Subject: Above-knee legs for our limb-fitting clinics

Our regional health authority will tender for a microprocessor-controlled above-knee prosthesis, complete from socket to foot, for the right side. The clinics fit about 1,500 a year. Many wearers fall on knees that give way, so the knee has to manage standing, walking and sitting by itself.

Wearers weigh up to 136 kg. The knee must carry that weight while bent 15° in stance, and resist all the way down on stairs or into a chair. It must bend at least 100°. With a flat battery the wearer must still be able to walk carefully, stand safely and sit down.

The leg may weigh 3.1 kg without its shoe. To fit under trousers, the knee unit must stay within 80 mm wide and 90 mm deep. It must run 48 hours between charges, with four hours' walking a day, and charge from our 12 V adapters (3.5 x 1.35 mm plug). It is worn outdoors from -10 to 40 °C, with IP34 protection. ISO 10328 tests come before delivery, with an ultimate static load of 4,480 N.

Our stock must interchange with it: standard alignment pyramids, receivers with four M8 set screws, 34 mm tube, and M36 x 1.5 socket connectors. Each alignment joint needs 5° of tilt in any direction. The foot goes into a size 42 trainer with 10 mm heel rise. The first pattern is for a knee centre 450 mm above the ground, and clinics must be able to shorten it by 20 mm. They have hexagon keys and a tube saw, and they cast each wearer's limb for the socket.

The maker is a precision machining and moulding firm. It has no composite lay-up, and its assembly staff is small.

---

**What 136 kg asks of a bent knee**

The wearer weighs 1,335 N. With thigh and shin each about 440 mm long and the knee bent 15°, the load line passes 440 x sin 7.5° = 57 mm behind the axis. That asks 77 N m. At 30° the same sum gives 152 N m. At toe-off the load stands about 120 mm ahead of the ankle, so tube and ankle see 160 N m.

The brief asks for resistance, never for lifting. A geared motor could hold 77 N m, but its gearing would drag in every swing and with a flat battery. A hydraulic cylinder on a 25 mm crank would have to push at least 3.1 kN over 43 mm of stroke. That works, but it fills the middle of the shin, where I want the battery, and it adds rod bearings and motor-driven valves. I choose a magnetorheological brake on the knee axis itself. A coil drives flux through a stack of thin steel blades, and the iron-laden fluid between them stiffens. There is no crank and no gearing.

**Getting the torque into a 56 mm drum**

Every second blade keys into the knee head and turns with the thigh. The others key to a sleeve fixed to the shin. They overlap between radii of 17.8 and 23 mm. I use 133 blades of 0.15 mm strip with 0.025 mm gaps, 23.3 mm in all, which gives 134 shearing gaps. At 0.7 T the fluid carries about 47 kPa: 134 x 47 kPa x 2π/3 x (23³ - 17.8³) mm³ is about 85 N m. Blades of 0.2 mm would leave 104 gaps in the same length and about 67 N m at the same flux, which is too little. At some 200,000 blades a year, stamping is the only sensible process.

The working ring has 667 mm², the 21.5 mm core 362 mm². The core therefore carries 0.7 x 667 / 362 = 1.3 T before leakage, which mild steel allows. The coil's 275 turns take 1.9 A through 2.4 ohms, or 8.7 W when cold. Coil, core and poles stay with the shin, so no electric lead crosses the joint.

The head must not be magnetic, or flux would pass round the blades. It also carries the upper pyramid, whose waist is 12.7 mm square (341 mm³). If that waist takes all 77 N m, the stress is 226 MPa. Aluminium 7075 tires at about 160, and hardened steel is magnetic. Annealed Ti-6Al-4V tires at about 500, so the head is forged from that and milled. Its 16 flutes end at 23.8 mm radius, inside the 24 mm seal bore, so a broach runs straight through. The inner sleeve carries no body weight and is titanium grade 2.

Two sealed thin-section ball bearings, 39.69 x 50.8 mm and 6.8 kN static each, carry the head. I estimate 2.6 kN on each in walking. Spring-loaded PTFE lips inside them run on hardened races, because the fluid is full of iron powder. A small diaphragm in the head takes up the fluid's swelling over about 40 K each way.

**When the battery is flat**

A strong permanent magnet could make the brake stiff without power, but then nobody could sit down. A weak one would hardly slow a heavy wearer, yet the coil would have to cancel it in every swing. I leave it free and add a hand lock: an 11 mm pin, 35 mm from the axis, that slides 5 mm across and blocks two lugs on the head. The lugs and a rib on the head bar the pin until the knee is straight.

Without current, sitting down would get no resistance, so the board keeps the last 100 mAh back for it. The beeper warns from 300 mAh down, which leaves two hours' walking at 95 mA. At 100 mAh it sounds without pause, and from the next stance the board brakes every bend. The wearer then locks the knee and switches the leg off. To sit, he switches it on, waits for its beep, pushes the pin back and is braked on the way down. That takes 8.7 W for 3 s, or about 1 mAh, and a minute awake takes another 1.6.

A coil spring in the shin helps the leg straighten. It pulls a 1 mm wire rope round the head with 29 N when straight and 70 N fully bent. At 25.3 mm radius that is 0.7 to 1.8 N m, little enough to sit against.

**Frame, sensing and supply**

Two milled 7075 cheeks hold the brake between them. A bridge below it carries stops, lock and spring. At the bottom sits a load cell in one piece with the lower pyramid. Its front and rear webs are 2.5 x 34 mm and 23.5 mm apart. Toe-off puts 160 / 0.0235 = 6.8 kN on each, or 80 MPa, which strain gauges read well, and the two webs tell heel from toe. Load cell and foot adapter are forged from Ti-6Al-4V and milled, like the head.

A magnetic angle sensor would sit in the brake's stray field. I use an inductive tape on the head and an air-cored reader on the bridge.

Walking takes about 95 mA, so four hours a day and sleep mode come to 390 mAh. Two flat cells in series give 1,800 mAh. They lie in a moulded carrier between the cheeks, with the board upright behind them under a stretched silicone cover. Each loom enters through a window that grips its plug. The covers are injection-moulded PC-ABS with 2 mm walls, drafted to leave the tool.

**Socket, tube and foot**

Without lay-up, the socket is drape-formed from 3.8 mm copolyester over the wearer's cast. Screws straight into that plastic would creep loose. A gravity-cast aluminium cup is therefore bonded inside and screwed metal to metal to the M36 connector.

The 34 mm tube is one piece with its receiver. With a 1.5 mm wall its section modulus is 1,190 mm³, so toe-off gives 134 MPa. Tube and socket receiver are Ti-6Al-4V too; with load cell and foot adapter that saves 0.32 kg over steel. The tube clamp and the slit M36 connector stay stainless 420, tempered to 33 HRC. The clamp needs a hard seat and is stressed to yield at its slit's end, and a titanium thread would gall in a titanium connector. The carbon foot leaves are bought, and a silicone cover fills the shoe.

**Building it and opening it again**

The brake is built first: one pole, core and coil go into the head with a seal and a bearing, then the blades in turn, then the second pole with its seal and bearing, and last the fluid. Brake, bridge and load cell go onto the left cheek, and the right cheek closes the frame. Carrier, cells, board and covers follow. The front screws hide under a badge and a cap that pull out. The charging lead has enough slack to hold the back panel 70 mm away while it is plugged in. Changing the battery is a workshop job. The clinic saws the tube and sets twelve M8 screws.

**Check against the brief**

- Standing, walking and sitting by itself: not shown. The control program isn't in the model yet; it has to be written and tried on wearers.
- 136 kg at 15° of stance: met by calculation, 85 N m against 77. The tenth to spare rests on an estimated 47 kPa, so the torque has to be measured.
- Stairs and sitting: missed for heavy wearers. It resists throughout, but 85 N m is not the 152 that full weight asks at 30°. The knee yields there, and hip and sound leg share the descent. On stairs that can mean a fall, so the brake must grow into the 9.5 mm of width and 10 mm of depth still free. How far has to be worked out: it adds weight, and at 152 N m the upper pyramid's waist would see 446 MPa of the 500 at which it tires.
- Bend: 120°, met.
- Flat battery: sitting down is met by calculation while the reserve lasts, but for heavy wearers only with the larger brake. The knee locks straight by hand for standing and careful walking; whether the notched pin bears the full weight has to be worked out. At 2.6 mAh each time, 100 mAh brake sitting down over 30 times with the present brake. Once the pack is quite empty, a knee left unlocked swings free and can let the wearer fall. Sitting down then gets no resistance, so the arms and sound leg must take the weight. This stays open: the authority must say whether the reserve is enough, or the leg needs a resistance that works without current. Whether a cold pack still drives 1.9 A on its last 100 mAh has to be tested.
- Mass: missed. I estimate 3.23 kg against 3.1; with load cell, tube, foot adapter and socket receiver in steel it would be 3.55. Other parts must lose the remaining 0.13 kg and what the larger brake adds, and where has to be worked out. The two slit clamps in titanium would give about 0.1 kg, but they would need a new shape at the slit's end. The wear of the M8 threads in titanium has to be tested.
- Knee unit: 70.5 mm wide over the lock pin and 80 mm deep over pad and port cap, met.
- 48 hours: 780 of 1,800 mAh for the present brake, but not shown for heavy wearers. 95 mA are 0.7 W, enough for the coil's full 8.7 W only 8% of the time, so their current has to be worked out. An aged pack holds about 80%, or 1,440, and 100 of that is kept back, so the larger brake must make do with the 560 left, and with less in the cold.
- Charging plug: 3.5 x 1.35 mm socket for 12 V, met.
- IP34 and -10 to 40 °C: to be tested. Charging is blocked below 0 °C.
- Interfaces: met. Tilt is 6° square to the pyramid and about 5.4° diagonally, so 5° is met. Whether the receiver's titanium M36 thread galls in stock connectors of titanium has to be tested.
- Height: 452 mm as supplied, trimmed to 450. With 33 mm of bare tube, 20 mm more can go. Met.
- Size 42 trainer: the foot is 259 mm long over its cover, with 10 mm heel rise, met.
- ISO 10328: to be tested. At 4,480 N and a 58 mm arm the upper pyramid's waist sees 762 MPa against a yield of 830, with local yielding at its corners. The foot's pyramid sees 740 against the same yield, but only because dome and screws share the load; its waist alone would see about 1,540. The test also sets the load about 50 mm sideways at the knee and 57 mm at the upper waist, which adds about 750 MPa at that waist's corners. How much dome and screws take off there must be worked out before the test. The tube clamp's slit end also yields locally at first tightening.
- 1,500 a year: the stamping, forging and moulding tools suit it. Whether the small staff can stack 133 blades in every knee isn't shown and has to be timed.

One more weak spot: the extension spring has a fatigue margin of about 1.5 in walking, but none if every stroke went to 120°. How many deep bends it bears must be worked out before release.

The model that follows doesn't yet have the control program, the larger brake, or the further weight taken off. All three hold up its release: the first two because a wearer could fall, the third because the leg is too heavy.

design.py (build123d, millimetres) builds the pieces and their assembly, and ends with product, the parts list, where each made piece names the folder of its shop programs. Its other words: bodies: what moves as one, the first standing still; joins: how the copies of a body hold; joints: a tree, each at 0 in the pose drawn; after: joints that move first; holds_by: the pair that keeps a setting, or hand, or load; flexible: thin and springy; stops: copies that meet at the end of a range; couples: gears, screws, belts and cables; followers: pushed along until they touch; springs: their two ends; cables: drawn only; order: each copy with the way it comes from, and how far; show: about six seconds of the product at work; stands: false if it is held, hung or bolted down; mounted: what a wall, door or bench holds; prop: only held or worked on; in_place: wound, tied or threaded where it sits; carries: the load of its use; yearly: how many are made in a year; spec: the ratings, loads, sizes and flows of such a product; drives: what moves each axis; tools: tool points with their payload. Part 1 of 4:

FILE: design.py
"""Right above-knee prosthesis: socket, magnetorheological knee, tube, leaf-spring foot and trainer. Forward is +x."""

import functools
import math
from bisect import bisect
from itertools import accumulate

from build123d import *


# ---- Pose and alignment ----
KNEE_Z = 459.3  # knee axis over the sole
SHIN_LEAN, FLEXION, FULL_FLEXION = 7, 32, 120
SOCKET_TILT, TUBE_TILT, FOOT_TILT, TOE_OUT = 5, 2, 3, 5  # set at the three pyramids

# ---- Threads: pitch, clearance hole, countersink ----
PITCH = {2.5: 0.45, 3: 0.5, 4: 0.7, 5: 0.8, 6: 1, 8: 1.25}
CLEAR = {2.5: 2.9, 3: 3.4, 4: 4.5, 5: 5.5, 6: 6.6}
SINK = {4: 8.96, 5: 11.2, 6: 13.44}  # ISO 10642
DRILL_POINT, LEAD_IN = 140, 0.3
POLE_TAP, BRIDGE_TAP, BEAM_TAP, FOOT_TAP, COVER_TAP, BOARD_TAP = 6.1, 7.2, 8.5, 9.5, 7, 5.5  # thread depths

# ---- Standard prosthetic pyramid and four-screw receiver; z = 0 is the land on top of the dome ----
PYRAMID_TOP, PYRAMID_H, PYRAMID_LEAN, PYRAMID_D, PYRAMID_ROOT = 16.5, 11, 14, 19.5, 3  # clears the receiver's bore to 6 degrees of tilt
DOME_R, LAND_R, DOME_EDGE, PLINTH = 22, 12, 18, 1.2
RECEIVER_BORE, SEAT_R, RECEIVER_TOP = 25, 16, 9.5
SET_D, SET_L, SET_TIP, SET_Z = 8, 12, 5.5, 6.5
SCALLOP_R, SCALLOP_DEEP, OVAL_R, OVAL_Z = 12, 1.3, 8, 4
DOME_DROP = math.sqrt(DOME_R**2 - LAND_R**2)
DOME_FOOT = math.sqrt(DOME_R**2 - DOME_EDGE**2) - DOME_DROP
MOUTH = math.sqrt(DOME_R**2 - SEAT_R**2) - DOME_DROP
SET_R = PYRAMID_TOP / 2 - (PYRAMID_H - SET_Z) * math.tan(math.radians(PYRAMID_LEAN))

# ---- Socket and its adapters, from the knee's upper land ----
# z, half width, back, front, widest line, fullness behind and ahead
SOCKET_ROWS = [(36, 26, -26, 26, 0, 2, 2), (45, 28.5, -28, 29.5, 1, 2, 2), (59, 35, -32, 39, 4, 2, 2), (74, 45, -38, 52, 7, 2, 2), (92, 55, -48, 62, 7, 2, 2),
               (120, 64, -57, 70, 6, 2, 2), (180, 72, -67, 76, 4, 2.1, 2.1), (250, 78, -77, 80, 2, 2.2, 2.2), (310, 85, -86, 85, 0, 2.3, 2.3)]
SOCKET_WALL, SOCKET_CORNER = 3.8, 2
BRIM_Z, BRIM_TILT, FLARE_R, LIP_R = 262, 13, 20, 1.85  # high at the hip, low at the groin
LIP_Y, LIP_ROW = 2.5, (99, -96, 98.5, 1.5, 2.15, 2.15)  # the brim's outline: its middle, and its sizes as in the rows
VALVE_Y, VALVE_Z, VALVE_LEAN = 59, 111, 17  # the middle of its flat, just over the end pad, on the inner side
VALVE_D, VALVE_PITCH, VALVE_HOLE, VALVE_FLANGE_D, VALVE_FLANGE_T, VALVE_NUT, VALVE_NUT_H = 22, 1.5, 22.5, 31, 2.5, 27, 5
VALVE_RING_D, VALVE_CORD, VALVE_GROOVE, VALVE_SEAT = 25, 1.5, 2.1, 1.15
SOCKET_RECEIVER_D, RELIEF_D, THREAD_FROM, THREAD_TO = 39, 33.5, 13, 22
THREAD_BORE = 28.5
ANCHOR_THREAD, ANCHOR_PITCH = 36, 1.5  # standard M36 x 1.5 socket connector
ANCHOR_FROM, ANCHOR_RING_TO, ANCHOR_NECK_TO, ANCHOR_ROOM, ANCHOR_TOP = 11.5, 23, 28.5, 31, 36
ANCHOR_D, ANCHOR_NECK_D, ANCHOR_FLANGE_D, ANCHOR_BEAD, ANCHOR_BLEND, ANCHOR_TURN = 43, 40, 49, 1.4, 3, 68
GRIP_R, GRIP_DEEP, GRIP_TURNS = 6, 0.7, range(-135, 180, 45)  # flutes round the anchor's ring
ANCHOR_SCREW_R, ANCHOR_HOLE, ANCHOR_DOWEL_R, PILOT_D, PILOT_H, PILOT_BORE = 10, 5.8, 13, 11, 2, 6
PLATE_D, PLATE_WALL, PLATE_FLOOR, PLATE_RIM, PLATE_TAP, BOND_LINE = 34, 3.2, 52.5, 82, 12.3, 0.2
PLATE_OUT, PLATE_IN = SOCKET_WALL + BOND_LINE, SOCKET_WALL + BOND_LINE + PLATE_WALL
END_PAD_TOP, END_PAD_DISH, END_PAD_R = 90, 10, 100
SOCKET_KEY_R, SOCKET_KEY_TURNS, SOCKET_KEY_ENDS = 11, (125, 175), [(4.5, 31, 63), (7, 42, 94)]  # middle's x, radius and z of two ribs' ends
LUG_R, LUG_OUT, LUG_HALF, PINCH_SEAT, SLIT = 5.5, 7, 9, 5, 2.5  # pinch lug of both clamps
HINGE_X, HINGE_D = 13.5, 8  # the hole that ends the slit across the anchor's floor
ANCHOR_LUG, ANCHOR_SLIT = (24, 17.5), (ANCHOR_FROM - 2, ANCHOR_TOP + PILOT_H)  # radius and height of its screw; ends of its slit

# ---- Magnetorheological actuator, about the knee axis; all inside the head ----
BLADE_T, BLADE_GAP, INNER_BLADES = 0.15, 0.025, 66  # hardened, polished shim strip
STACK = (2 * INNER_BLADES + 1) * (BLADE_T + BLADE_GAP) + BLADE_GAP
TEETH, FLUTE_D, TOOTH_D = 8, 3, 2.8  # of the inner spline
HEAD_TEETH, HEAD_FLUTE_D, HEAD_TOOTH_D = 16, 2, 1.8
OUTER_BLADE_D, OUTER_BLADE_BORE, INNER_BLADE_D, INNER_BLADE_BORE = 46.2, 35.6, 46, 35.2
HEAD_R, HEAD_HALF, HEAD_BORE, HEAD_FLUTE_R = 28, 23, 46.4, 22.8
HEAD_RISE, PLATFORM_X, PLATFORM_Y = 35.5, 18.5, 18.5
STOP_BACK, STOP_FRONT, STOP_R, ROOT_R, LUGS = -3.5, 8.8, 35.5, 3.5, [(-15, -5), (1, 13)]  # the two lugs for stop and lock
GUARD_R, GUARD_FROM, GUARD_Y = 32, 168, (1, 3)  # a rib that bars the lock while the knee is bent
BOSS_X, BOSS_HALF, BOSS_TOP = 32.5, 15, 16  # holds the diaphragm and the cord's end
BOSS_EDGE = [(20, -15), (BOSS_X, -8), (BOSS_X, 8), (29, BOSS_TOP), (20, BOSS_TOP)]
CHAMBER_Y, CHAMBER_D, CHAMBER_FLOOR, CHAMBER_SEAT, CHAMBER_BORE, PASSAGE_D = 8, 10, 24.6, 26.8, 12, 2
DIAPHRAGM_RIM, DIAPHRAGM_GAP, DIAPHRAGM_T, DIAPHRAGM_FOLD = 1.25, 1, 1, [(0, 0.1), (1, 0.1), (2.8, 1.2), (4.6, 0.1)]
VENT_CAP_T, VENT_CAP_HOLE, FILL_ANGLE, FILL_Y = 1, 1, 202.5, -6
SEAL_IN, SEAL_OUT, SEAL_W, SEAL_Y, SEAL_LEAD, SEAL_LEAD_ANGLE = 42, 48, 3, 13.5, 0.8, 30
RACE_BORE, RACE_L, RACE_LEAD, RACE_LEAD_ANGLE = 40, 2.9, 1.2, 20
BEARING_IN, BEARING_OUT, BEARING_W, BEARING_INNER_W = 39.69, 50.8, 6.35, 7.14  # torque tube bearing B543DD
BEARING_Y = HEAD_HALF - BEARING_W
POLE_D, POLE_RIM, POLE_END = 46, 1.5, 23.5
POLE_L = POLE_END - STACK / 2
POLE_SPIGOT_D, POLE_SPIGOT_H, POLE_RECESS, CORE_RECESS = 16, 2.5, 3, 1
POLE_SCREW_R, LEAD_R, LEAD_D, SLEEVE_BORE = 14.5, 12.4, 3, 2.1
COIL_ROOM = STACK + 2 * POLE_RECESS
SPLINE_D, SPLINE_BORE, SPLINE_L = 35, 28.5, COIL_ROOM - 0.1  # it floats between its O-rings: the core alone spaces the poles
RING_D, RING_CORD, RING_SEAT_D, RING_SEAT = 28.5, 1, 30.8, 0.75
KEY_D, KEY_L, KEY_TURN = 3, 6, 22.5  # pins that lie half in the pole and half in a flute
DOWEL_D, DOWEL_L = 4, 8
CORE_D, CORE_L, CORE_TAP = 21.5, COIL_ROOM + 2 * CORE_RECESS, 7.2
BOBBIN_WALL, BOBBIN_BORE, BOBBIN_HUB, BOBBIN_D, BOBBIN_L, WINDING_D = 1, CORE_D + 0.05, 23.5, 28.3, SPLINE_L, 28.4  # five layers of 55 turns, 0.49 over the enamel
START_GROOVE_W, START_GROOVE_DEEP = 0.8, 0.5  # along the bobbin's hub
FIT = 0.04  # taken off a shaft that slips into its bore
PRESS = 0.04  # added to a turned piece that is pressed in
PIN_PRESS, FRAME_PRESS, SEAL_PRESS = 0.03, 0.02, 0.2
BEARING_PRESS, BEARING_SLIP = 0.01, 0.03  # the outer rings are pressed; the inner ones find their place on the poles and are bonded there

# ---- Frame, from the knee axis along the shin ----
CHEEK_IN, CHEEK_OUT, HUB_OUT, RELIEF_R, RELIEF_CORNER, HUB_R = 19, 25, 28.5, 28.7, 1, 21.5
CHEEK_BACK, CHEEK_END, CHEEK_BLEND, REBATE = -14, -158, 18, 1
CHEEK_EDGE = [(CHEEK_BACK, -10), (CHEEK_BACK, -129), (-24, -142), (-24, CHEEK_END), (12.8, CHEEK_END), (12.8, -137), (17.5, -118), (22, -60), (24, -45), (24, -25), (26.5, -11), (19, 7)]
TONGUE = [(CHEEK_BACK, -10), (CHEEK_BACK, -38), (6, -38), (6, -23), (HUB_R, -21), (HUB_R, 0)]
WAIST_X, WAIST_R, EAR = -5, 9, 3  # the rear edge is cut back between the board's screws, so that their threads lie in idle corners
FLANGE_OUT, FLANGE_EDGE = 28, [(-26, -81), (4, -57), (7, -118), (-10, -138), (-16, -138), (-26, -125)]  # a thicker band along that edge
SHELL_PINS, CHANNEL_W, CHANNEL_DEEP = [(13, -58), (3, -134)], 3, 2
BRIDGE_BACK, BRIDGE_FRONT, BRIDGE_TOP, BRIDGE_END = -17, 27.5, -36.7, -54
UPSTAND_FRONT, UPSTAND_TOP, GUARD_SLOT = -9.5, -29, -31.5
BACKSTOP_X, BACKSTOP_TOP = STOP_BACK - 1, -34.2  # the lugs land on this flat once the bumpers have given a sixth
BUMPER_YS, BUMPER_W, BUMPER_TOP, STEM_X, STEM_D, STEM_L = (-10, 8.3), 9.6, -28.5, -7.3, 2.5, 3
BRIDGE_SCREWS, BRIDGE_DOWELS, BRIDGE_DOWEL_D, FRAME_DOWEL_L = [(-5, -49.5), (8, -43.5)], [(-9, -42), (19.7, -43)], 5, 12
CELL_TOP, BEAM_END, BEAM_BACK, WEB_X, WEB_Y, WEB_T = -138, -154, -21, 13, 17, 2.5
BEAM_HALF, BEAM_SCREWS, BEAM_DOWELS, BEAM_DOWEL_D = CHEEK_IN + REBATE, [(-4.5, -146)], [(-16, -143), (7, -149)], 6
BRIDGE_DOWEL_DEEP, BEAM_DOWEL_DEEP = (half - CHEEK_OUT + FRAME_DOWEL_L + 1 for half in (CHEEK_IN, BEAM_HALF))
GAUGE_Z, GAUGE_WINDOW, WINDOW_R = -165, 20, 3.5
KNEE_LENGTH, NECK_TOP, NECK_D, NECK_RIM = 189, -178.8, 45, 0.8
BEAM_POCKET_X, BEAM_POCKET, BEAM_POCKET_DEEP, DRAIN_D = -4, (15, 16, 3.5), 14, 4

# ---- Lock, extension assist and angle sensor; all but the lock's ends ----
LOCK_X, LOCK_Z, LOCK_D, LOCK_L, LOCK_TRAVEL, LOCK_PLAY = 14.5, -32, 11, 66, 5, 0.4
LOCK_FIT, FLAT_PLAY, NOTCH_PLAY, NOTCH_R = 0.1, 0.15, 0.5, 0.5
DETENT_Y, DETENT_SUNK, DETENT_BORE, DIMPLE_D = -14.5, 0.1, 6, 2.3
SPRING_X, SPRING_FLOOR, BARREL_D, BARREL_BORE, BARREL_L = 17, -43, 18, 16, 93
PISTON_Z, PISTON_D, PISTON_L, PISTON_NOSE_D, PISTON_NOSE = -132, 15.7, 4, 12.4, 6.5
SPRING_D, SPRING_WIRE, SPRING_COILS, SPRING_FREE = 15.5, 1.4, 18, 126  # shot-peened; 29 N when straight, 70 N fully bent
CORD_D, CORD_HOLE, FERRULE_D, FERRULE_L, FERRULE_SEAT = 1, 1.5, 3.5, 4, 4
GROOVE_R, GROOVE_W, GROOVE_ARC, CORD_WAY_X, CORD_WAY_D = 24.8, 2, 130, 21.5, 5
CORD_R = GROOVE_R + CORD_D / 2
CORD_RATE = math.radians(CORD_R)  # mm of cord for each degree
SPRING_FITTED = SPRING_FLOOR - PISTON_Z - CORD_RATE * FLEXION
SCALE_Y, SCALE_W, SCALE_T, SCALE_FROM, SCALE_ARC = 13.5, 5, 0.75, 140, 150  # it runs 2 past the reader at both ends of the swing
READER_X, READER_L, READER_H, READER_SCREW, READER_TAP, READER_LEAD = 2.2, 10.5, 7.3, -0.5, 4, -31.5
READER_Y = (SCALE_Y + CHEEK_IN) / 2

# ---- Battery and board ----
CELL_L, CELL_W, CELL_T, CELL_Z = 51.5, 34, 10, -83.8  # two cells of size 103450
TRAY_FLOOR, TRAY_WALL, TRAY_W, TRAY_L, TRAY_FLANGE, TRAY_NOTCH, DRAFT = 6.9, 1.3, 37.8, 65, 2.2, 14, 0.55
NOTCH_DEEP, NOTCH_DRAFT, GROMMET_LIP, GROMMET_PITCH, GROMMET_X = 15, 3, 1.2, 2, -4.5
BOOT_WALL, BOOT_H, BOOT_SKIRT, BOOT_R, BOOT_GRIP, BLISTER_W, BLISTER_H, CUP_BASE, CUP_TIP = 1, 3, 2, 1.2, 0.4, 10, 3.7, 4.8, 2.2
HOOD_GRIP, HOOD_WALL, SCREW_RING_D = 0.15, 1.4, 3
BOARD_W, BOARD_L, BOARD_T, BOARD_R, BOARD_Z, BOARD_HOLE = 51, 66, 1.6, 2, -89, 2.7
BOARD_X, BOARD_SCREW_X, BOARD_SCREW_Y = CHEEK_BACK - TRAY_FLANGE, (CHEEK_IN + CHEEK_OUT) / 2, 28
PH, GH = (2, 3.95, 5, 6.6, 8.6), (1.25, 3.25, 4.25, 4.05, 7.3)  # JST: pitch, ends, depth and height of the socket, height with its plug
SOCKETS = {"battery": (PH, 3, -11, -24), "charger": (PH, 2, 0, -24), "coil": (PH, 2, 13, 3), "gauges": (GH, 6, 11.5, -25), "angle": (GH, 5, -14, 3)}  # poles, x, y
LEAD_PINS = {"battery": (1, 0, -1), "charger": (0.5, -0.5), "coil": (0.5, -0.5), "gauges": (1.2, -1.2), "angle": (-0.8, 1.2)}  # pitches from the plug's middle
BEEPER = (-15, 15)
PAD_W, PAD_L, PAD_T, PAD_CORNER = 30, 42, 2.5, 3
SWITCH_W, SWITCH_H, SWITCH_BODY, SWITCH_BUTTON, SWITCH_TRAVEL = 6, 7, 3.5, 3.5, 0.25
GAUGE_W, GAUGE_L, GAUGE_T, PROBE_D = 12, 10, 1.4, 2.9
WIRE_D, COIL_WIRE_D, LEAD_WIRE_D, LEAD_BEND = 1.1, 0.9, 1.2, 4
CHARGER_LOOP = [(-9, -1, -132), (0, -3, -133), (4, -9, -131), (0, -15, -128), (-8, -14, -126), (-14, -7, -125)]

# ---- Ball plunger M4 and DC socket 3.5 x 1.35, as sold ----
BALL_PLUNGER_D = 4  # thread, M
BALL_PLUNGER_L = 9  # body length, without the nose
BALL_PLUNGER_NOSE = 2.5  # ball diameter
BALL_PLUNGER_S = 0.8  # stroke; the nose stands out as far
BALL_PLUNGER_SLOT = 0.6  # screwdriver slot's width; 0 with a hexagon socket
BALL_PLUNGER_HEX = 0  # hexagon socket across flats; 0 with a slot
BALL_PLUNGER_DEEP = 0.7  # depth of the slot or socket
DC_PANEL_SOCKET_PIN = 1.3  # centre pin
DC_PANEL_SOCKET_MOUTH = 3.9  # opening for the plug
DC_PANEL_SOCKET_FLANGE = 10.2  # flange diameter
DC_PANEL_SOCKET_FLANGE_H = 1.5  # flange height
DC_PANEL_SOCKET_NECK = 8  # major diameter of the neck's thread
DC_PANEL_SOCKET_FLATS = 7.3  # across the neck's two flats
DC_PANEL_SOCKET_LEN = 12  # neck length behind the panel's front
DC_PANEL_SOCKET_DEEP = 9  # depth that the plug enters
DC_PANEL_SOCKET_PANEL = 2  # panel thickness as drawn
DC_PANEL_SOCKET_NUT = 10  # nut, across flats
DC_PANEL_SOCKET_NUT_H = 2  # nut height
DC_PANEL_SOCKET_TAGS = [[0, 0], [0, -2.6], [0, 2.6]]  # solder tags, as [x, y]: centre pin, sleeve, switch
DC_PANEL_SOCKET_TAG = [1.6, 0.3, 5]  # tag: width, thickness, length

# ---- Covers ----
# z, back, front, half width, fullness behind and ahead
SHELL_ROWS = [(-182, -34, 21.5, 28, 4.5, 2.5), (-170, -35.5, 23, 29, 4.5, 2.5), (-150, -36, 26.5, 30, 4.5, 2.5), (-132, -35.5, 29, 31, 4.3, 2.5),
              (-115, -34, 31, 31.5, 4, 2.5), (-98, -34.5, 32.5, 32, 4, 2.5), (-78, -34.5, 33.5, 32.5, 4, 2.5), (-56, -28, 35, 33, 4, 2.5),
              (-38, -22.5, 36, 33, 4, 2.5), (-27, -23.5, 37.5, 33.5, 4.5, 2.5), (-17, -28.5, 39.5, 34.5, 5, 2.6), (-8, -31.5, 41.5, 35, 5.5, 2.6),
              (0, -32.5, 42, 35, 5.5, 2.6), (10, -31, 41, 35, 5.5, 2.6), (18, -27, 37.5, 34.5, 5.5, 2.8), (24, -21.5, 32, 33.5, 5, 3),
              (28, -16, 25.5, 31.5, 4.5, 3.3), (30.5, -10.5, 18, 28.5, 4, 3.5), (32, -5, 10, 22, 3.5, 3.5)]
WALL, SEAM, SHELL_END = 2, 0.3, -178
SHELL_SOLE = [(20, 1.1), (31, 2.4), (46, 8)]  # radius and rise of the dished bottom
SIDE_R, PANEL_TOP_X, PANEL_END = 31, 13, -161
PANEL_EDGE = [(SIDE_R, 0), (26.5, -38), (24.5, -76), (23, -114), (20.5, -153)]
SWING_HALF, SWING_END, BACK_HALF, BACK_PARTING, NOTCH_X, NOTCH_HALF = 23.7, -41, 18, -14, 22.5, 19.8
SCOOP_R, SCOOP_Y, SCOOP_Z, SCOOP_SLANT = 120, 31.8, -42, 2.5
DISH_D, DISH_Y, DISH_SLOPE, DISH_BOSS_Y = 11.6, 29.3, 40, 27.6
KNEE_PAD = [(22, 25), (23, 0), (19, -57)]  # half width and z
KNEE_PAD_R, PAD_SUNK, PAD_PROUD, BADGE_Z, HATCH_PITCH, HATCH_W, HATCH_DEEP = 10, 0.7, 0.6, -43.5, 3, 1, 0.3
CAP_Z, CAP_W, CAP_R = -147, 13, 2
BADGE_FIELD, BADGE_FIELD_R, PIP_Y, PIP_Z, PIP_D = (28, 7.5), 2.5, 23.5, -43, 2
FRONT_SCREWS, BADGE_MIDDLE = [(-12, -49.5), (12, -49.5)], -49.5  # the screws lie under the badge
BACK_SCREWS = [(BRIDGE_BACK, -48.5), (BEAM_BACK, -148)]
TAB_Y, TAB_W, TAB_TIP, UPPER_TAB_Z, LOWER_TAB_Z = 12.5, 8, 8.5, -50, -142
WELL_D, BOSS_WALL, PIN_BOSS_D = 6.2, 1.4, 7
KEY_Z, KEY_HEAD_D, KEY_SEAT, KEY_HOLE, KEY_STEM_D, KEY_ROOM, KEY_CROWN = BOARD_Z, 13, -32.5, 9, 4, 1.2, 1  # power key
KEY_PLAY, KEY_BARB, RUBBER_GRIP = 0.4, 0.8, 0.3
VENT_X, VENT_Y, VENT_D, VENT_PITCH = -29, 14, 1.8, 3.5  # sound holes over the beeper
JACK_Z, JACK_SEAT, JACK_WELL, PORT_CAP_H, PORT_CAP_WALL = -130, -31, 14, 5.1, 1.2
STRAP_L, STRAP_W, STRAP_T, PULL_TAB_L, PULL_TAB_W, BARB_HOLE, BARB = 28, 5, 1.3, 8, 10, 3, 0.6

# ---- Tube and its adapters ----
TUBE_D, TUBE_FROM, TUBE_L = 34, 15, 53  # standard 34 mm prosthetic tube
TUBE_WALL, TUBE_BORE_FROM, TUBE_CHAMFER, CLAMP_FLOOR_R = 1.5, 16, 0.6, 0.5
RECEIVER_D, RECEIVER_END, RECEIVER_BLEND = 37, 10, 4
CLAMP_D, CLAMP_NECK_D, CLAMP_NECK_TO, CLAMP_FROM, CLAMP_TOP = 38, 33, 11.5, 13.5, 34
CLAMP_LUG, CLAMP_SLIT, CLAMP_TAPER, CLAMP_FLARE = (23.5, 24), (TUBE_FROM - 2, CLAMP_TOP + 2), 15, 27
PYLON = 2 * TUBE_FROM + TUBE_L

# ---- Foot, from its land ----
BLOCK_PLAN = [(23, 9.5), (9, 23.5), (-13, 23.5), (-19.7, 10)]
BLOCK_TOP, BLOCK_END, BLOCK_EDGE = DOME_FOOT - PLINTH, -35.5, 1.5
TANG_W, TANG_TOP, TANG_FRONT, TANG_BACK, TANG_CORNER, TANG_R, TANG_PLAY = 40, -20, 19.5, -16, 12, 5.5, 0.15
FOOT_SCREWS = [(-8, -9.5), (-8, 9.5), (11, 0)]
HOLLOWS, HOLLOW_D, HOLLOW_TOP = [(-1, 0), (3.5, -13), (3.5, 13)], 12, -10  # milled between the screws
KEEL_T, KEEL_BEND, KEEL_SWEEP, KEEL_SWEEP_ANGLE = 11, 30, 70, 40
KEEL_PLAN = [(TANG_FRONT + 6, TANG_W / 2), (60, 26), (110, 30), (145, 27), (162, 14)]
SPLICE_FROM, SPLICE_TO, SPLICE_Z, SPLICE_T, LEAF_T, TOE_T = 54, 108, -146.5, 7.5, 5, 3.5  # both leaves are 7.5 thick at their splice
SPLICE_X, SPLICE_Y, SPLICE_PLATE_W, SPLICE_PLATE_T, SPLICE_PLATE_EDGE = 96, 13, 20, 4.5, 1
SPLICE_SCREWS, SPLICE_END = [(SPLICE_X, -SPLICE_Y), (SPLICE_X, SPLICE_Y)], SPLICE_Z - SPLICE_T - SPLICE_PLATE_T
HEEL_X, HEEL_Z, HEEL_W, HEEL_ARCH, TOE = -66, -148.9, 46, 2, [(140, -155.8), (162, -153.2)]
CLAMP_PLATE_T, WASHER_D, WASHER_T = 6, 18, 1.6
HEEL_POCKET, TOE_POCKET, LIP_W, LIP_T = -44, 140, 6, 4  # the cover's hold on the leaves
# x, half width, bottom, top, widest line, fullness below and above
LAST_ROWS = [(-80, 4, -141, -116, -135, 2.5, 2.5), (-78.5, 13, -147, -78, -135, 3, 2.6), (-74, 22, -150, -50, -135, 3.5, 2.8), (-64, 31, -151.5, -30, -135, 4.5, 3),
             (-47, 37, -151.5, -22, -135, 6, 3), (-25, 39, -151.5, -27, -136, 6, 2.9), (0, 39, -153, -54, -138, 6, 2.6), (22, 40, -155, -78, -140, 6, 2.3),
             (48, 42, -159, -94, -144, 6, 2.1), (76, 45, -161.5, -111, -148, 6, 2.1), (100, 46, -161.5, -124, -149, 6, 2.2), (125, 44, -160.5, -129, -148, 6, 2.5),
             (148, 37, -157.5, -131, -147, 5, 2.6), (164, 27, -155, -135, -146, 4, 2.6), (173, 17, -152, -138, -145, 3, 2.5), (177, 6, -149, -141, -145, 2.5, 2.5)]
LAST_LEAN, COVER_WALL, COVER_TOP, SOCK_T, UPPER_T, RELIEF_T = 0.16, 2, -80, 1, 4, 5
CUFF = [(-110, -70), (-60, -58), (-18, -49), (8, -60), (22, -68), (50, -69)]
SOLE_ROWS = [(-95, 8, -164, -155, -159, 2.5, 2.5), (-93, 18, -169, -146, -159, 2.8, 2.8), (-87, 30, -174, -139, -160, 3.2, 3), (-73, 42, -178, -133, -162, 4, 3.5),
             (-48, 48, -179, -132, -164, 5, 4), (-10, 48, -180, -136, -166, 5, 4), (30, 50, -180, -142, -167, 5, 4), (70, 55, -180, -150, -168, 5, 5),
             (105, 56, -177, -152, -166, 5, 5), (138, 51, -171, -149, -161, 5, 5), (163, 39, -163, -144, -154, 4, 4), (179, 25, -156, -138, -148, 3.5, 3.5),
             (186, 13, -151, -136, -144, 3, 3), (188, 4, -147, -138, -143, 2.5, 2.5)]
COLLAR = [(-100, -66), (-70, -70), (-52, -86), (-30, -90), (-8, -79), (10, -66), (24, -61), (50, -60)]
HEEL_TAB, HEEL_TAB_W = [(-72, -96), (-72, -67), (-88, -67), (-91, -77), (-81, -80)], 24
LOOP_AT, LOOP_L, LOOP_T, LOOP_W, LOOP_LEAN, WEBBING = (20.5, -54.5), 24, 9, 18, 100, 1.5  # the tongue's pull loop
TREADS, TREAD_DEEP, RIB_PITCH, RIB_W = 42, 1.2, 8, 3.4
EYELETS = [(13, -86), (23, -86), (42, -99), (70, -105), (81, -109)]
STAYS = [[(-6, -96), (18, -75), (37, -91)], [(27, -103), (42, -91), (59, -107)], [(58, -100), (73, -115), (104, -119), (104, -106), (84, -105)]]
LACE_D = 3
CROSSINGS = [[(81, 28, -109), (82, 16, -104), (83, 0, -103)], [(81, 28, -109), (80, 21, -104), (76, -1, -97), (71, -23, -100), (70, -31, -105)],
             [(70, 31, -105), (67, 23, -97), (56, -3, -84), (45, -29, -89), (42, -37, -99)], [(42, 37, -99), (40, 28, -85), (32, 0, -67), (25, -28, -71), (23, -37, -86)],
             [(23, 37, -86), (28, 26, -72), (37, 0, -69)]]
BOW = [[(37, 0, -68), (44, 11, -73), (54, 25, -84), (66, 22, -93), (66, 5, -88), (53, -3, -78), (37, 0, -68)], [(37, 0, -68), (44, 12, -67), (55, 25, -69)],
       [(37, 0, -68), (28, -14, -61), (15, -25, -59), (11, -35, -66), (22, -37, -72), (32, -19, -66), (37, 0, -68)], [(37, 0, -68), (50, -13, -77), (63, -19, -89)]]


# ---- Placing ----
def tilted(pyramid, angle):
    """A receiver's place, rocked on the pyramid's dome."""
    return pyramid * Pos(0, 0, -DOME_DROP) * Rot(0, angle, 0) * Pos(0, 0, DOME_DROP)


def polar(radius, angle):
    return radius * math.cos(math.radians(angle)), radius * math.sin(math.radians(angle))


def side(y):
    """The plane at y, drawn in x and z; it faces -y."""
    return Plane.XZ.offset(-y)


def radial(radius, angle):
    """A place on the knee head's rim; z points outward."""
    return Rot(0, -angle, 0) * Pos(radius, 0, 0) * Rot(0, 90, 0)


TO_LEFT, TO_RIGHT, TO_FRONT, TO_BACK, DOWN = Rot(-90, 0, 0), Rot(90, 0, 0), Rot(0, 90, 0), Rot(0, -90, 0), Rot(180, 0, 0)
ON_BASE = (Align.CENTER, Align.CENTER, Align.MIN)
UPRIGHT = Plane((0, 0, 0), x_dir=(0, 0, 1), z_dir=(1, 0, 0))
SET_AXES = [Rot(0, 0, turn) * Pos(SET_R, 0, SET_Z) * Rot(0, 90 + PYRAMID_LEAN, 0) for turn in range(0, 360, 90)]
POLE_SCREWS = [polar(POLE_SCREW_R, turn) for turn in range(45, 360, 90)]
POLE_DOWELS = [polar(POLE_SCREW_R, turn) for turn in (0, 180)]
POLE_KEYS = [polar(SPLINE_D / 2, KEY_TURN + turn) for turn in range(0, 360, 90)]
ANCHOR_SCREWS = [polar(ANCHOR_SCREW_R, turn) for turn in range(45, 360, 90)]
SOCKET_SCREWS = [polar(ANCHOR_SCREW_R, turn + ANCHOR_TURN) for turn in range(45, 360, 90)]
SOCKET_DOWEL = polar(ANCHOR_DOWEL_R, ANCHOR_TURN + 90)
CHAMBER, FILLER = Pos(0, CHAMBER_Y, 0) * TO_FRONT, Pos(0, FILL_Y, 0) * radial(HEAD_R, FILL_ANGLE)
VALVE = Pos(SOCKET_ROWS[4][4], VALVE_Y, VALVE_Z) * Rot(-90 - VALVE_LEAN, 0, 0)
BRIM = Pos(0, 0, BRIM_Z) * Rot(-BRIM_TILT, 0, 0)
BOARD_SCREWS = [(i * BOARD_SCREW_X, j * BOARD_SCREW_Y) for i in (-1, 1) for j in (-1, 1)]
TAB_SCREWS = [Pos(BRIDGE_BACK, y, UPPER_TAB_Z) * TO_BACK for y in (TAB_Y, -TAB_Y)] + [Pos(WEB_X, y, LOWER_TAB_Z) * TO_FRONT for y in (TAB_Y, -TAB_Y)]
FRONT_BOSSES = [Pos(BRIDGE_FRONT, y, z) * TO_FRONT for y, z in FRONT_SCREWS] + [Pos(WEB_X, 0, CAP_Z) * TO_FRONT]
BACK_BOSSES = [Pos(x, 0, z) * TO_BACK for x, z in BACK_SCREWS]
BRIDGE_TAPS, BEAM_TAPS = TAB_SCREWS[:2] + FRONT_BOSSES[:2] + BACK_BOSSES[:1], TAB_SCREWS[2:] + FRONT_BOSSES[2:] + BACK_BOSSES[1:]


def set_screws(receiver, pyramid):
    """Four set screws, each run in until its tip meets the pyramid's face."""
    for axis in SET_AXES:
        screw, face = Plane(receiver * axis), Plane(pyramid * axis)
        gap = (face.origin - screw.origin).dot(face.z_dir) + SET_TIP / 2 * screw.z_dir.cross(face.z_dir).length
        yield receiver * axis * Pos(0, 0, gap / screw.z_dir.dot(face.z_dir) + SET_L)


# ---- Turned shapes and holes ----
def turned(*points):
    """A solid revolved about Z from (radius, z) corners; a third number rounds that corner."""
    with BuildPart() as part:
        with BuildSketch(Plane.XZ) as profile:
            Polygon(*[p[:2] for p in points], align=None)
            for r, z, radius in (p for p in points if len(p) > 2):
                fillet(profile.vertices().sort_by_distance((r, z, 0))[0], radius)
        revolve(axis=Axis.Z)
    return part.part


def drill_depth(size, depth):
    """How deep the tap drill runs for a thread of that depth."""
    return depth + 2 * PITCH[size]


def point_length(d):
    return d / 2 / math.tan(math.radians(DRILL_POINT / 2))


def drilled(d, depth):
    """A blind hole from z = 0 down."""
    return turned((0, 0), (d / 2, 0), (d / 2, -depth), (0, -depth - point_length(d)))


def tapped(size, depth):
    """A blind thread from z = 0 down, over its tap drill's hole."""
    core, deep = round(size - PITCH[size] + 0.001, 1 if size > 3 else 2), drill_depth(size, depth)
    return turned((0, 0), (size / 2, 0), (size / 2, -depth), (core / 2, -depth), (core / 2, -deep), (0, -deep - point_length(core)))


def countersunk(size, depth):
    """A clearance hole for an ISO 10642 screw, from z = 0 down."""
    return turned((0, 0), (SINK[size] / 2, 0), (CLEAR[size] / 2, (CLEAR[size] - SINK[size]) / 2), (CLEAR[size] / 2, -depth), (0, -depth))


def drafted(d, length, angle=1):
    """A boss or pin, d across at z = 0, that widens toward +z."""
    return turned((0, 0), (d / 2, 0), (d / 2 + length * math.tan(math.radians(angle)), length), (0, length))


# ---- Lofted bodies ----
def section(x, half, z0, z1, mid, n_low, n_high, lean):
    """The outline across X: widest at mid; a fullness of 2 is an ellipse, 6 nearly a square."""
    edges = []
    for high, power in ((z1 - mid, n_high), (z0 - mid, n_low)):
        turns = [k * math.pi / 400 for k in range(401)]
        rise = [high * math.sin(t) ** (2 / power) if 0 < k < 400 else 0 for k, t in enumerate(turns)]
        fine = [(x + lean * r, half * math.copysign(abs(math.cos(t)) ** (2 / power), math.cos(t)), mid + r) for t, r in zip(turns, rise)]
        run = [0, *accumulate(map(math.dist, fine, fine[1:]))]
        spots = [(bisect(run, s := run[-1] * k / 14) - 1, s) for k in range(1, 14)]
        between = [[a + (b - a) * (s - run[i]) / (run[i + 1] - run[i]) for a, b in zip(fine[i], fine[i + 1])] for i, s in spots]
        points = [Vector(*p) for p in (fine[0], *between, fine[-1])]
        ways = [Vector(lean, 0, 1).normalized() * math.copysign(run[-1] / 14, way * high) for way in (1, -1)]
        edges.append(Edge.make_spline(points, ways, parameters=list(range(15)), scale=False))
    return Wire(edges)


def even(rows, count):
    """Rows at even steps, on curves that pass through the given ones and never overshoot them."""
    steps = [math.hypot(b[0] - a[0], max(abs(v - u) for u, v in zip(a[1:4], b[1:4]))) for a, b in zip(rows, rows[1:])]
    rates = [[(v - u) / h for u, v in zip(a, b)] for a, b, h in zip(rows, rows[1:], steps)]
    slopes = [rates[0], *([2 * p * q / (p + q) if p * q > 0 else 0 for p, q in zip(a, b)] for a, b in zip(rates, rates[1:])), rates[-1]]
    out = []
    for i in range(count):
        s, k = i * sum(steps) / (count - 1), 0
        while k < len(steps) - 1 and s > steps[k]:
            s, k = s - steps[k], k + 1
        t, h = s / steps[k], steps[k]
        out.append([(1 + 2 * t) * (1 - t) ** 2 * a + t * (1 - t) ** 2 * h * p + t * t * (3 - 2 * t) * b + t * t * (t - 1) * h * q
                    for a, b, p, q in zip(rows[k], rows[k + 1], slopes[k], slopes[k + 1])])
    return out


def grown(rows, by):
    """The rows of a body whose skin lies that much further out."""
    out = []
    for k, row in enumerate(rows):
        a, b = rows[max(k - 1, 0)], rows[min(k + 1, len(rows) - 1)]
        wide, low, high = (max(min((b[i] - a[i]) / (b[0] - a[0]), 8), -8) for i in (1, 2, 3))
        shift = -by * wide / math.hypot(1, wide)
        out.append((row[0] + shift, row[1] + by / math.hypot(1, wide), row[2] - by * math.hypot(1, low) + low * shift, row[3] + by * math.hypot(1, high) + high * shift, *row[4:]))
    return out


def lofted(rows, count, at=Plane.XY, lean=0):
    return Solid.make_loft([at * section(*row, lean) for row in even(rows, count)])


@functools.cache
def shin_form(inset=0):
    """The knee's outer form, or the same further in."""
    top = SHELL_ROWS[-1][0]
    _, back, front, half, *_ = next(row for row in SHELL_ROWS if row[0] == 0)
    rows = [(z * (1 - inset / top), b * (1 - inset / half), r * (1 + inset / back), f * (1 - inset / front), 0, *n) if z > 0 else (z, b - inset, r + inset, f - inset, 0, *n)
            for z, r, f, b, *n in SHELL_ROWS]
    return lofted(rows, 36, UPRIGHT)


@functools.cache
def last(by=0):
    """The foot's outer form; sock and shoe lie further out."""
    return lofted(grown(LAST_ROWS, by), 28, lean=LAST_LEAN)


# ---- Pyramids and receivers ----
def pyramid_flank(over=0):
    """One face from the side: its top, its foot on the land, and the land's rim."""
    half = lambda z: PYRAMID_TOP / 2 - (PYRAMID_H - z) * math.tan(math.radians(PYRAMID_LEAN))
    return [(half(PYRAMID_H + over), PYRAMID_H + over), (half(0), 0), (LAND_R + over, 0)]


def pyramid():
    """The four-sided pyramid, blended into its dome, on a plinth."""
    flank = pyramid_flank() + [(LAND_R, -1)]
    with BuildSketch() as profile:
        Polygon(*flank[::-1], *[(-x, z) for x, z in flank], align=None)
        fillet(profile.vertices().group_by(Axis.Y)[1].sort_by(Axis.X)[1:3], PYRAMID_ROOT)
    with BuildPart() as part:
        Cylinder(PYRAMID_D / 2, 2 * PYRAMID_H)
        for plane in (Plane.XZ, Plane.YZ):
            extrude(plane * profile.sketch, LAND_R, both=True, mode=Mode.INTERSECT)
        with BuildSketch(Plane.XZ):
            with BuildLine():
                Polyline((DOME_EDGE, DOME_FOOT), (DOME_EDGE, DOME_FOOT - PLINTH), (0, DOME_FOOT - PLINTH), (0, 0), (LAND_R, 0))
                RadiusArc((LAND_R, 0), (DOME_EDGE, DOME_FOOT), DOME_R)
            make_face()
        revolve(axis=Axis.Z)
    return part.part


def receiver_cuts():
    """What makes a turned blank a receiver: bore, ball seat and four threads."""
    with BuildPart() as cuts:
        with Locations((0, 0, -DOME_DROP)):
            Sphere(DOME_R)
        Cylinder(RECEIVER_BORE / 2, 100)
        with Locations(*SET_AXES):
            Cylinder(SET_D / 2, 20, align=ON_BASE)
    return cuts.part


def oval_scallops():
    """The four dished ovals between the set screws of the tube's adapters."""
    with BuildPart() as ovals:
        with Locations((0, 0, OVAL_Z)):
            with PolarLocations(RECEIVER_D / 2 - SCALLOP_DEEP + OVAL_R, 4, 45):
                Cylinder(OVAL_R, 2 * OVAL_R, rotation=(90, 0, 0))
    return ovals.part


def lug_plan(radius, flare=0):
    """The lug seen along the clamp's axis; its flanks widen toward the ring."""
    root = radius * math.cos(math.radians(flare)) - LUG_HALF * math.sin(math.radians(flare))
    flank = [(x - radius, y + LUG_HALF) for x, y in (polar(root, flare), polar(-2 * LUG_OUT, flare))]
    with BuildSketch() as plan:
        Polygon(*flank, *[(x, -y) for x, y in flank[::-1]], align=None)
    return plan.sketch


def pinch_lug(radius, z, taper=0, flare=0):
    """The lug of a slit clamp, on the -x side: what is left of a turned collar."""
    root, tip = (LUG_R + (2 - out) * math.tan(math.radians(taper)) for out in (-LUG_R, LUG_OUT))
    with BuildPart() as lug:
        add(turned((radius - LUG_R, z - root), (radius + LUG_OUT, z - tip, LUG_R - 0.5), (radius + LUG_OUT, z + tip, LUG_R - 0.5), (radius - LUG_R, z + root)))
        extrude(lug_plan(radius, flare), 2 * z, mode=Mode.INTERSECT)
    return lug.part


def pinch_cuts(radius, z, slit_from, slit_to):
    """Slit, seat, clearance hole and thread of the M5 pinch screw."""
    with BuildPart() as cuts:
        with BuildSketch(Plane.YZ):
            SlotCenterPoint((0, (slit_from + slit_to) / 2), (0, slit_to), SLIT)
        extrude(amount=-40)
        with Locations(Pos(-radius, 0, z) * TO_RIGHT):
            add(turned((0, -20), (2.5, -20), (2.5, 0), (CLEAR[5] / 2, 0), (CLEAR[5] / 2, PINCH_SEAT), (4.5, PINCH_SEAT), (4.5, 20), (0, 20)))
    return cuts.part


def socket_key(turn, radius):
    """A round-nosed rib that fades into the socket's cone."""
    low, high = (Vector(x, 0, z) + polar(r, turn) for x, r, z in SOCKET_KEY_ENDS)
    with BuildPart() as rib:
        with Locations(Plane(low, x_dir=(high - low).cross(Vector(polar(1, turn + 90))), z_dir=high - low)):
            Sphere(radius, arc_size2=0, align=(Align.CENTER, Align.CENTER, Align.MAX))
            Cylinder(radius, (high - low).length, align=ON_BASE)
    return rib.part


@functools.cache
def limb_form(wall=0):
    """The socket's outside; with its wall, the cast inside it; further in, the plate's outside and its hollow."""
    with BuildPart() as form:
        add(lofted(grown(SOCKET_ROWS, -wall), 30, UPRIGHT))
        if wall:
            split(bisect_by=Plane.XY.offset(ANCHOR_TOP + SOCKET_WALL if wall < PLATE_IN else PLATE_FLOOR))
        fillet(form.faces().sort_by(Axis.Z)[0].edges(), SOCKET_CORNER + max(SOCKET_WALL - wall, 0))
        if wall < PLATE_IN:
            add([socket_key(turn, SOCKET_KEY_R - wall) for turn in SOCKET_KEY_TURNS])
        if wall <= SOCKET_WALL:
            split(bisect_by=Plane(VALVE).offset(-wall), keep=Keep.BOTTOM)  # the valve's flat
    return form.part


def lip_outline():
    return BRIM * Pos(0, LIP_Y) * Face(UPRIGHT * section(0, *LIP_ROW, 0))


def flared(wall, flange):
    """The socket's outside, or its cast, blended into a flange on the brim's slant."""
    under = Plane(BRIM).offset(wall - SOCKET_WALL)
    with BuildPart() as form:
        add(limb_form(wall))
        split(bisect_by=under.offset(1), keep=Keep.BOTTOM)
        add(flange)
        fillet(form.faces().filter_by(under).filter_by(lambda face: face.inner_wires())[0].inner_wires().edges(), FLARE_R + wall - SOCKET_WALL)
    return form.part


@functools.cache
def socket_cast():
    return flared(SOCKET_WALL, BRIM * Solid.make_cylinder(LIP_ROW[0] + 2 * FLARE_R, SOCKET_WALL))


def make_socket():
    # The brim rolls outward through a quarter turn, 30 wide, and ends in a full round, polished
    with BuildPart() as lip:
        extrude(lip_outline(), SOCKET_WALL, dir=-Plane(BRIM).z_dir)
        fillet(lip.faces().filter_by(Plane(BRIM)).edges(), LIP_R)
    with BuildPart() as socket:
        add(flared(0, lip.part))
        add(socket_cast(), mode=Mode.SUBTRACT)
        with Locations(VALVE):
            Cylinder(VALVE_HOLE / 2, 4 * SOCKET_WALL, mode=Mode.SUBTRACT)
        with BuildSketch(Plane.XY.offset(ANCHOR_TOP)):
            Circle(PLATE_D / 2)
        extrude(amount=SOCKET_WALL, mode=Mode.SUBTRACT)
    return socket.part


def plate_cup():
    """The socket plate's cast faces."""
    with BuildPart() as cup:
        add(limb_form(PLATE_OUT))
        split(bisect_by=Plane.XY.offset(PLATE_RIM), keep=Keep.BOTTOM)
        add(limb_form(PLATE_IN), mode=Mode.SUBTRACT)
    return cup.part


def make_socket_plate():
    # The bond fills the scatter of cast and sheet, and seals the socket; 100 N m raise under 2 MPa in its 100 cm2.
    # Its boss goes through the socket's floor and is screwed to the anchor metal on metal, so no screw relies on plastic
    boss = (PLATE_D - FIT) / 2
    with BuildPart() as plate:
        add(plate_cup())
        add(turned((0, ANCHOR_TOP + PILOT_H + 0.5), (PILOT_D / 2, ANCHOR_TOP + PILOT_H + 0.5), (PILOT_D / 2, ANCHOR_TOP), (boss - LEAD_IN, ANCHOR_TOP), (boss, ANCHOR_TOP + LEAD_IN),
                   (boss, ANCHOR_TOP + SOCKET_WALL), (0, ANCHOR_TOP + SOCKET_WALL)))
        with Locations(*[Pos(x, y, ANCHOR_TOP) * DOWN for x, y in SOCKET_SCREWS]):
            add(tapped(5, PLATE_TAP), mode=Mode.SUBTRACT)
        with Locations(Pos(*SOCKET_DOWEL, ANCHOR_TOP) * DOWN):
            add(drilled(DOWEL_D - PIN_PRESS, DOWEL_L / 2 + 1), mode=Mode.SUBTRACT)
    return plate.part


def end_pad_dish():
    return Pos(SOCKET_ROWS[4][4], 0, END_PAD_TOP - END_PAD_DISH + END_PAD_R) * TO_LEFT * Solid.make_sphere(END_PAD_R)


def make_end_pad():
    # Fills the socket's end up to the valve and covers the plate's rim
    with BuildPart() as pad:
        add(limb_form(SOCKET_WALL))
        split(bisect_by=Plane.XY.offset(PLATE_RIM))
        add(limb_form(PLATE_IN))
        split(bisect_by=Plane.XY.offset(END_PAD_TOP), keep=Keep.BOTTOM)
        add(end_pad_dish(), mode=Mode.SUBTRACT)
    return pad.part


def make_socket_anchor():
    # Quenched and tempered to 33 HRC. The slit runs through ring, neck and floor, so the halves hinge at the far wall:
    # 5 N m on the pinch screw, 4.5 kN, hold 85 N m of twist on the loosest thread. The socket screws stand slack until then,
    # and are drawn tight with a straight key through the receiver's bore.
    ring, neck, flange, pilot, thread = ANCHOR_D / 2, ANCHOR_NECK_D / 2, ANCHOR_FLANGE_D / 2, (PILOT_D - FIT) / 2, ANCHOR_THREAD / 2
    bead = ANCHOR_TOP - 2 * ANCHOR_BEAD - 0.2
    with BuildPart() as anchor:
        add(turned((0, ANCHOR_FROM), (ring, ANCHOR_FROM), (ring, ANCHOR_RING_TO + 1), (neck, ANCHOR_RING_TO + 2.5), (neck, bead, ANCHOR_BLEND), (flange, bead, ANCHOR_BEAD),
                   (flange, ANCHOR_TOP, ANCHOR_BEAD), (pilot, ANCHOR_TOP), (pilot, ANCHOR_TOP + PILOT_H - LEAD_IN), (pilot - LEAD_IN, ANCHOR_TOP + PILOT_H), (0, ANCHOR_TOP + PILOT_H)))
        add(pinch_lug(*ANCHOR_LUG))
        add(turned((0, ANCHOR_FROM), (thread, ANCHOR_FROM), (thread, ANCHOR_ROOM), (0, ANCHOR_ROOM)), mode=Mode.SUBTRACT)
        Cylinder(PILOT_BORE / 2, 100, mode=Mode.SUBTRACT)
        with BuildSketch(Plane.XY.offset(ANCHOR_TOP)):
            with Locations(*ANCHOR_SCREWS):
                Circle(ANCHOR_HOLE / 2)
            with Locations((0, ANCHOR_DOWEL_R)):
                Circle(DOWEL_D / 2)
        extrude(amount=ANCHOR_ROOM - ANCHOR_TOP, mode=Mode.SUBTRACT)
        with BuildSketch(Plane.XY.offset(ANCHOR_FROM)):
            with Locations(*[polar(ring - GRIP_DEEP + GRIP_R, turn) for turn in GRIP_TURNS]):
                Circle(GRIP_R)
        extrude(amount=ANCHOR_NECK_TO - ANCHOR_FROM, mode=Mode.SUBTRACT)
        add(pinch_cuts(*ANCHOR_LUG, *ANCHOR_SLIT), mode=Mode.SUBTRACT)
        with BuildSketch(Plane.XY.offset(ANCHOR_ROOM)):
            with Locations((HINGE_X, 0)):
                Circle(HINGE_D / 2)
                Rectangle(HINGE_X, SLIT, align=(Align.MAX, Align.CENTER))
        extrude(amount=ANCHOR_TOP + PILOT_H - ANCHOR_ROOM, mode=Mode.SUBTRACT)
    return anchor.part

def make_socket_receiver():
    body, relief, thread = SOCKET_RECEIVER_D / 2, RELIEF_D / 2, ANCHOR_THREAD / 2
    with BuildPart() as receiver:
        add(turned((RECEIVER_BORE / 2, MOUTH), (body, MOUTH, 1), (body, RECEIVER_TOP), (relief, RECEIVER_TOP), (relief, THREAD_FROM), (thread, THREAD_FROM),
                   (thread, THREAD_TO - 1), (thread - 1, THREAD_TO), (THREAD_BORE / 2, THREAD_TO), (THREAD_BORE / 2, THREAD_FROM, 1), (RECEIVER_BORE / 2, PYRAMID_H)))
        add(receiver_cuts(), mode=Mode.SUBTRACT)
        with BuildSketch(Plane.XY.offset(RECEIVER_TOP + 1)):
            with PolarLocations(body - SCALLOP_DEEP + SCALLOP_R, 4, 45):
                Circle(SCALLOP_R)
        extrude(amount=-20, mode=Mode.SUBTRACT)
    return receiver.part


def make_tube_receiver():
    # Ti-6Al-4V, one piece with the tube; toe-off, 160 N m, raises 135 MPa in the tube's wall
    body, tube, bore, end = RECEIVER_D / 2, TUBE_D / 2, TUBE_D / 2 - TUBE_WALL, TUBE_FROM + TUBE_L
    with BuildPart() as receiver:
        add(turned((RECEIVER_BORE / 2, MOUTH), (body, MOUTH, 1.5), (body, RECEIVER_END, RECEIVER_BLEND), (tube, TUBE_FROM, RECEIVER_BLEND), (tube, end - TUBE_CHAMFER), (tube - TUBE_CHAMFER, end),
                   (bore, end), (bore, TUBE_BORE_FROM, RECEIVER_BLEND), (RECEIVER_BORE / 2, PYRAMID_H)))
        add(receiver_cuts(), mode=Mode.SUBTRACT)
        add(oval_scallops(), mode=Mode.SUBTRACT)
    return receiver.part


def make_tube_clamp():
    # Quenched and tempered to 33 HRC, its seat ground. 10 N m on the pinch screw, 9 kN, hold 90 N m of twist.
    # A step, from 60 N m on the heel to 160 on the toe, swings the stress by 80 MPa in the rim and by 300 at the slit's end; the steel bears a swing of 700.
    body, neck, sleeve, seat = RECEIVER_D / 2, CLAMP_NECK_D / 2, CLAMP_D / 2, TUBE_D / 2 + FIT / 2
    with BuildPart() as clamp:
        add(turned((0, MOUTH), (body, MOUTH, 1.5), (body, RECEIVER_TOP, 1), (neck, RECEIVER_TOP, 0.5), (neck, CLAMP_NECK_TO), (sleeve, CLAMP_FROM, 1), (sleeve, CLAMP_TOP, 1), (0, CLAMP_TOP)))
        add(pinch_lug(*CLAMP_LUG, CLAMP_TAPER, CLAMP_FLARE))
        add(turned((0, TUBE_FROM), (seat, TUBE_FROM, CLAMP_FLOOR_R), (seat, CLAMP_TOP - LEAD_IN), (seat + LEAD_IN, CLAMP_TOP), (0, CLAMP_TOP)), mode=Mode.SUBTRACT)
        add(receiver_cuts(), mode=Mode.SUBTRACT)
        add(oval_scallops(), mode=Mode.SUBTRACT)
        add(pinch_cuts(*CLAMP_LUG, *CLAMP_SLIT), mode=Mode.SUBTRACT)
    return clamp.part


# ---- Actuator ----
def head_outline(level):
    """The knee head from the side. Level 0 is the drum; 1 adds the platform, 2 the front boss, 3 a lug and 4 the lock's guard."""
    with BuildSketch() as lug:
        Circle(STOP_R)
        with Locations((STOP_BACK, 0)):
            Rectangle(STOP_FRONT - STOP_BACK, 40, align=(Align.MIN, Align.MAX), mode=Mode.INTERSECT)
    with BuildSketch() as guard:
        Circle(GUARD_R)
        Polygon((0, 0), polar(60, GUARD_FROM), (-60, -60), (0, -60), align=None, mode=Mode.INTERSECT)
    with BuildSketch() as outline:
        Circle(HEAD_R)
        if level > 0:
            Rectangle(2 * PLATFORM_X, HEAD_RISE + DOME_FOOT - PLINTH, align=(Align.CENTER, Align.MIN))
        if level > 1:
            Polygon(*BOSS_EDGE, align=None)
        if level > 2:
            add(lug.sketch)
        if level > 3:
            add(guard.sketch)
        if level:
            on = lambda radius: outline.vertices().filter_by(lambda v: abs(math.hypot(v.X, v.Y) - radius) < 0.01 and abs(v.Y) > 1)
            fillet(on(HEAD_R) + on(GUARD_R).sort_by(Axis.Y)[:1], ROOT_R)
    return outline.sketch


def cord_drum():
    """The floor of the cord's groove: an arc that runs out straight at both ends."""
    with BuildLine() as floor:
        arc = CenterArc((0, 0), GROOVE_R, -GROOVE_ARC, GROOVE_ARC)
        Line(arc @ 0 - (arc % 0) * BOSS_TOP, arc @ 0)
        Line(arc @ 1, (GROOVE_R, BOSS_TOP + 4))
    return floor.wire()


def make_knee_head():
    # The outer spline of the actuator; it turns with the thigh, and must not be magnetic. Ti-6Al-4V, forged in one with its pyramid and annealed before it is cut
    bore, seal, seat, lead = HEAD_BORE / 2, SEAL_OUT / 2, (BEARING_OUT - BEARING_PRESS) / 2, SEAL_LEAD * math.tan(math.radians(SEAL_LEAD_ANGLE))
    steps = [(bore, SEAL_Y), (seal, SEAL_Y), (seal, BEARING_Y - SEAL_LEAD), (seal + lead, BEARING_Y), (seat, BEARING_Y), (seat, HEAD_HALF - LEAD_IN), (seat + LEAD_IN, HEAD_HALF), (0, HEAD_HALF)]
    layers = [(0, -HEAD_HALF, HEAD_HALF), (1, -PLATFORM_Y, PLATFORM_Y), (2, -BOSS_HALF, BOSS_HALF), *[(3, *span) for span in LUGS], (4, *GUARD_Y)]
    floor = cord_drum()
    low, high = floor.vertices().sort_by(Axis.X)[0], floor.vertices().sort_by(Axis.Y)[-1]
    with BuildPart() as head:
        for level, right, left in layers:
            extrude(side(left) * head_outline(level), left - right, dir=(0, -1, 0))
        with BuildSketch(Plane.XZ):  # the cord's groove
            with BuildLine():
                add(floor)
                Polyline(high, (40, high.Y), (40, -40), (low.X, -40), low)
            make_face()
        extrude(amount=GROOVE_W / 2, both=True, mode=Mode.SUBTRACT)
        with Locations((CORD_R, 0, BOSS_TOP - FERRULE_L)):
            Cylinder(FERRULE_SEAT / 2, 2 * FERRULE_L, align=ON_BASE, mode=Mode.SUBTRACT)
        with Locations((0, 0, HEAD_RISE)):
            add(pyramid())
        with Locations(TO_LEFT):
            add(turned(*[(r, -y) for r, y in steps[::-1]], *steps), mode=Mode.SUBTRACT)
        with BuildSketch(Plane.XZ):
            with PolarLocations(HEAD_FLUTE_R, HEAD_TEETH):
                Circle(HEAD_FLUTE_D / 2)
        extrude(amount=SEAL_Y, both=True, mode=Mode.SUBTRACT)
        with Locations(CHAMBER):  # room for the fluid to swell into, open to the front flute
            add(turned((0, HEAD_FLUTE_R - 1), (PASSAGE_D / 2, HEAD_FLUTE_R - 1), (PASSAGE_D / 2, CHAMBER_FLOOR), (CHAMBER_D / 2, CHAMBER_FLOOR), (CHAMBER_D / 2, CHAMBER_SEAT),
                       (CHAMBER_BORE / 2, CHAMBER_SEAT), (CHAMBER_BORE / 2, BOSS_X), (0, BOSS_X)), mode=Mode.SUBTRACT)
        with Locations(FILLER):
            Cylinder(4 / 2, 14, mode=Mode.SUBTRACT)  # M4 filling hole
    return head.part


def make_diaphragm():
    # Its fold gives 2 each way, 0.06 ml: what 4 ml of fluid swell or shrink in 40 K
    inner, outer = CHAMBER_D / 2, CHAMBER_BORE / 2 - 0.15
    under = DIAPHRAGM_FOLD + [(inner, DIAPHRAGM_FOLD[-1][1])]
    with BuildPart() as diaphragm:
        add(turned(*under, (inner, 0), (outer, 0), (outer, DIAPHRAGM_RIM), (inner, DIAPHRAGM_RIM), *[(r, z + DIAPHRAGM_T) for r, z in under[::-1]]))
    return diaphragm.part


def make_vent_cap():
    # Pressed in flush, it squeezes the diaphragm's rim by a fifth
    rim, high = (CHAMBER_BORE + PRESS) / 2, BOSS_X - CHAMBER_SEAT - DIAPHRAGM_GAP
    with BuildPart() as cap:
        add(turned((CHAMBER_D / 2, 0), (rim - 0.15, 0), (rim, 0.5), (rim, high), (VENT_CAP_HOLE / 2, high), (VENT_CAP_HOLE / 2, high - VENT_CAP_T), (CHAMBER_D / 2, high - VENT_CAP_T)))
    return cap.part


def make_outer_blade():
    with BuildPart() as blade:
        with BuildSketch():
            Circle(OUTER_BLADE_D / 2)
            with PolarLocations(HEAD_FLUTE_R, HEAD_TEETH):
                Circle(HEAD_TOOTH_D / 2)
            Circle(OUTER_BLADE_BORE / 2, mode=Mode.SUBTRACT)
        extrude(amount=BLADE_T)
    return blade.part


def make_inner_blade():
    with BuildPart() as blade:
        with BuildSketch():
            Circle(INNER_BLADE_D / 2)
            Circle(INNER_BLADE_BORE / 2, mode=Mode.SUBTRACT)
            with PolarLocations(SPLINE_D / 2, TEETH, KEY_TURN):
                Circle(TOOTH_D / 2)
        extrude(amount=BLADE_T)
    return blade.part


def make_inner_spline():
    outside, seat, bore, end = (SPLINE_D - FIT) / 2, RING_SEAT_D / 2, SPLINE_BORE / 2, SPLINE_L / 2
    half = [(bore, end - RING_SEAT), (seat, end - RING_SEAT), (seat, end), (outside - LEAD_IN, end), (outside, end - LEAD_IN)]
    with BuildPart() as spline:
        add(turned(*half, *[(r, -z) for r, z in half[::-1]]))
        with PolarLocations(SPLINE_D / 2, TEETH, KEY_TURN):
            Cylinder(FLUTE_D / 2, SPLINE_L, mode=Mode.SUBTRACT)
    return spline.part
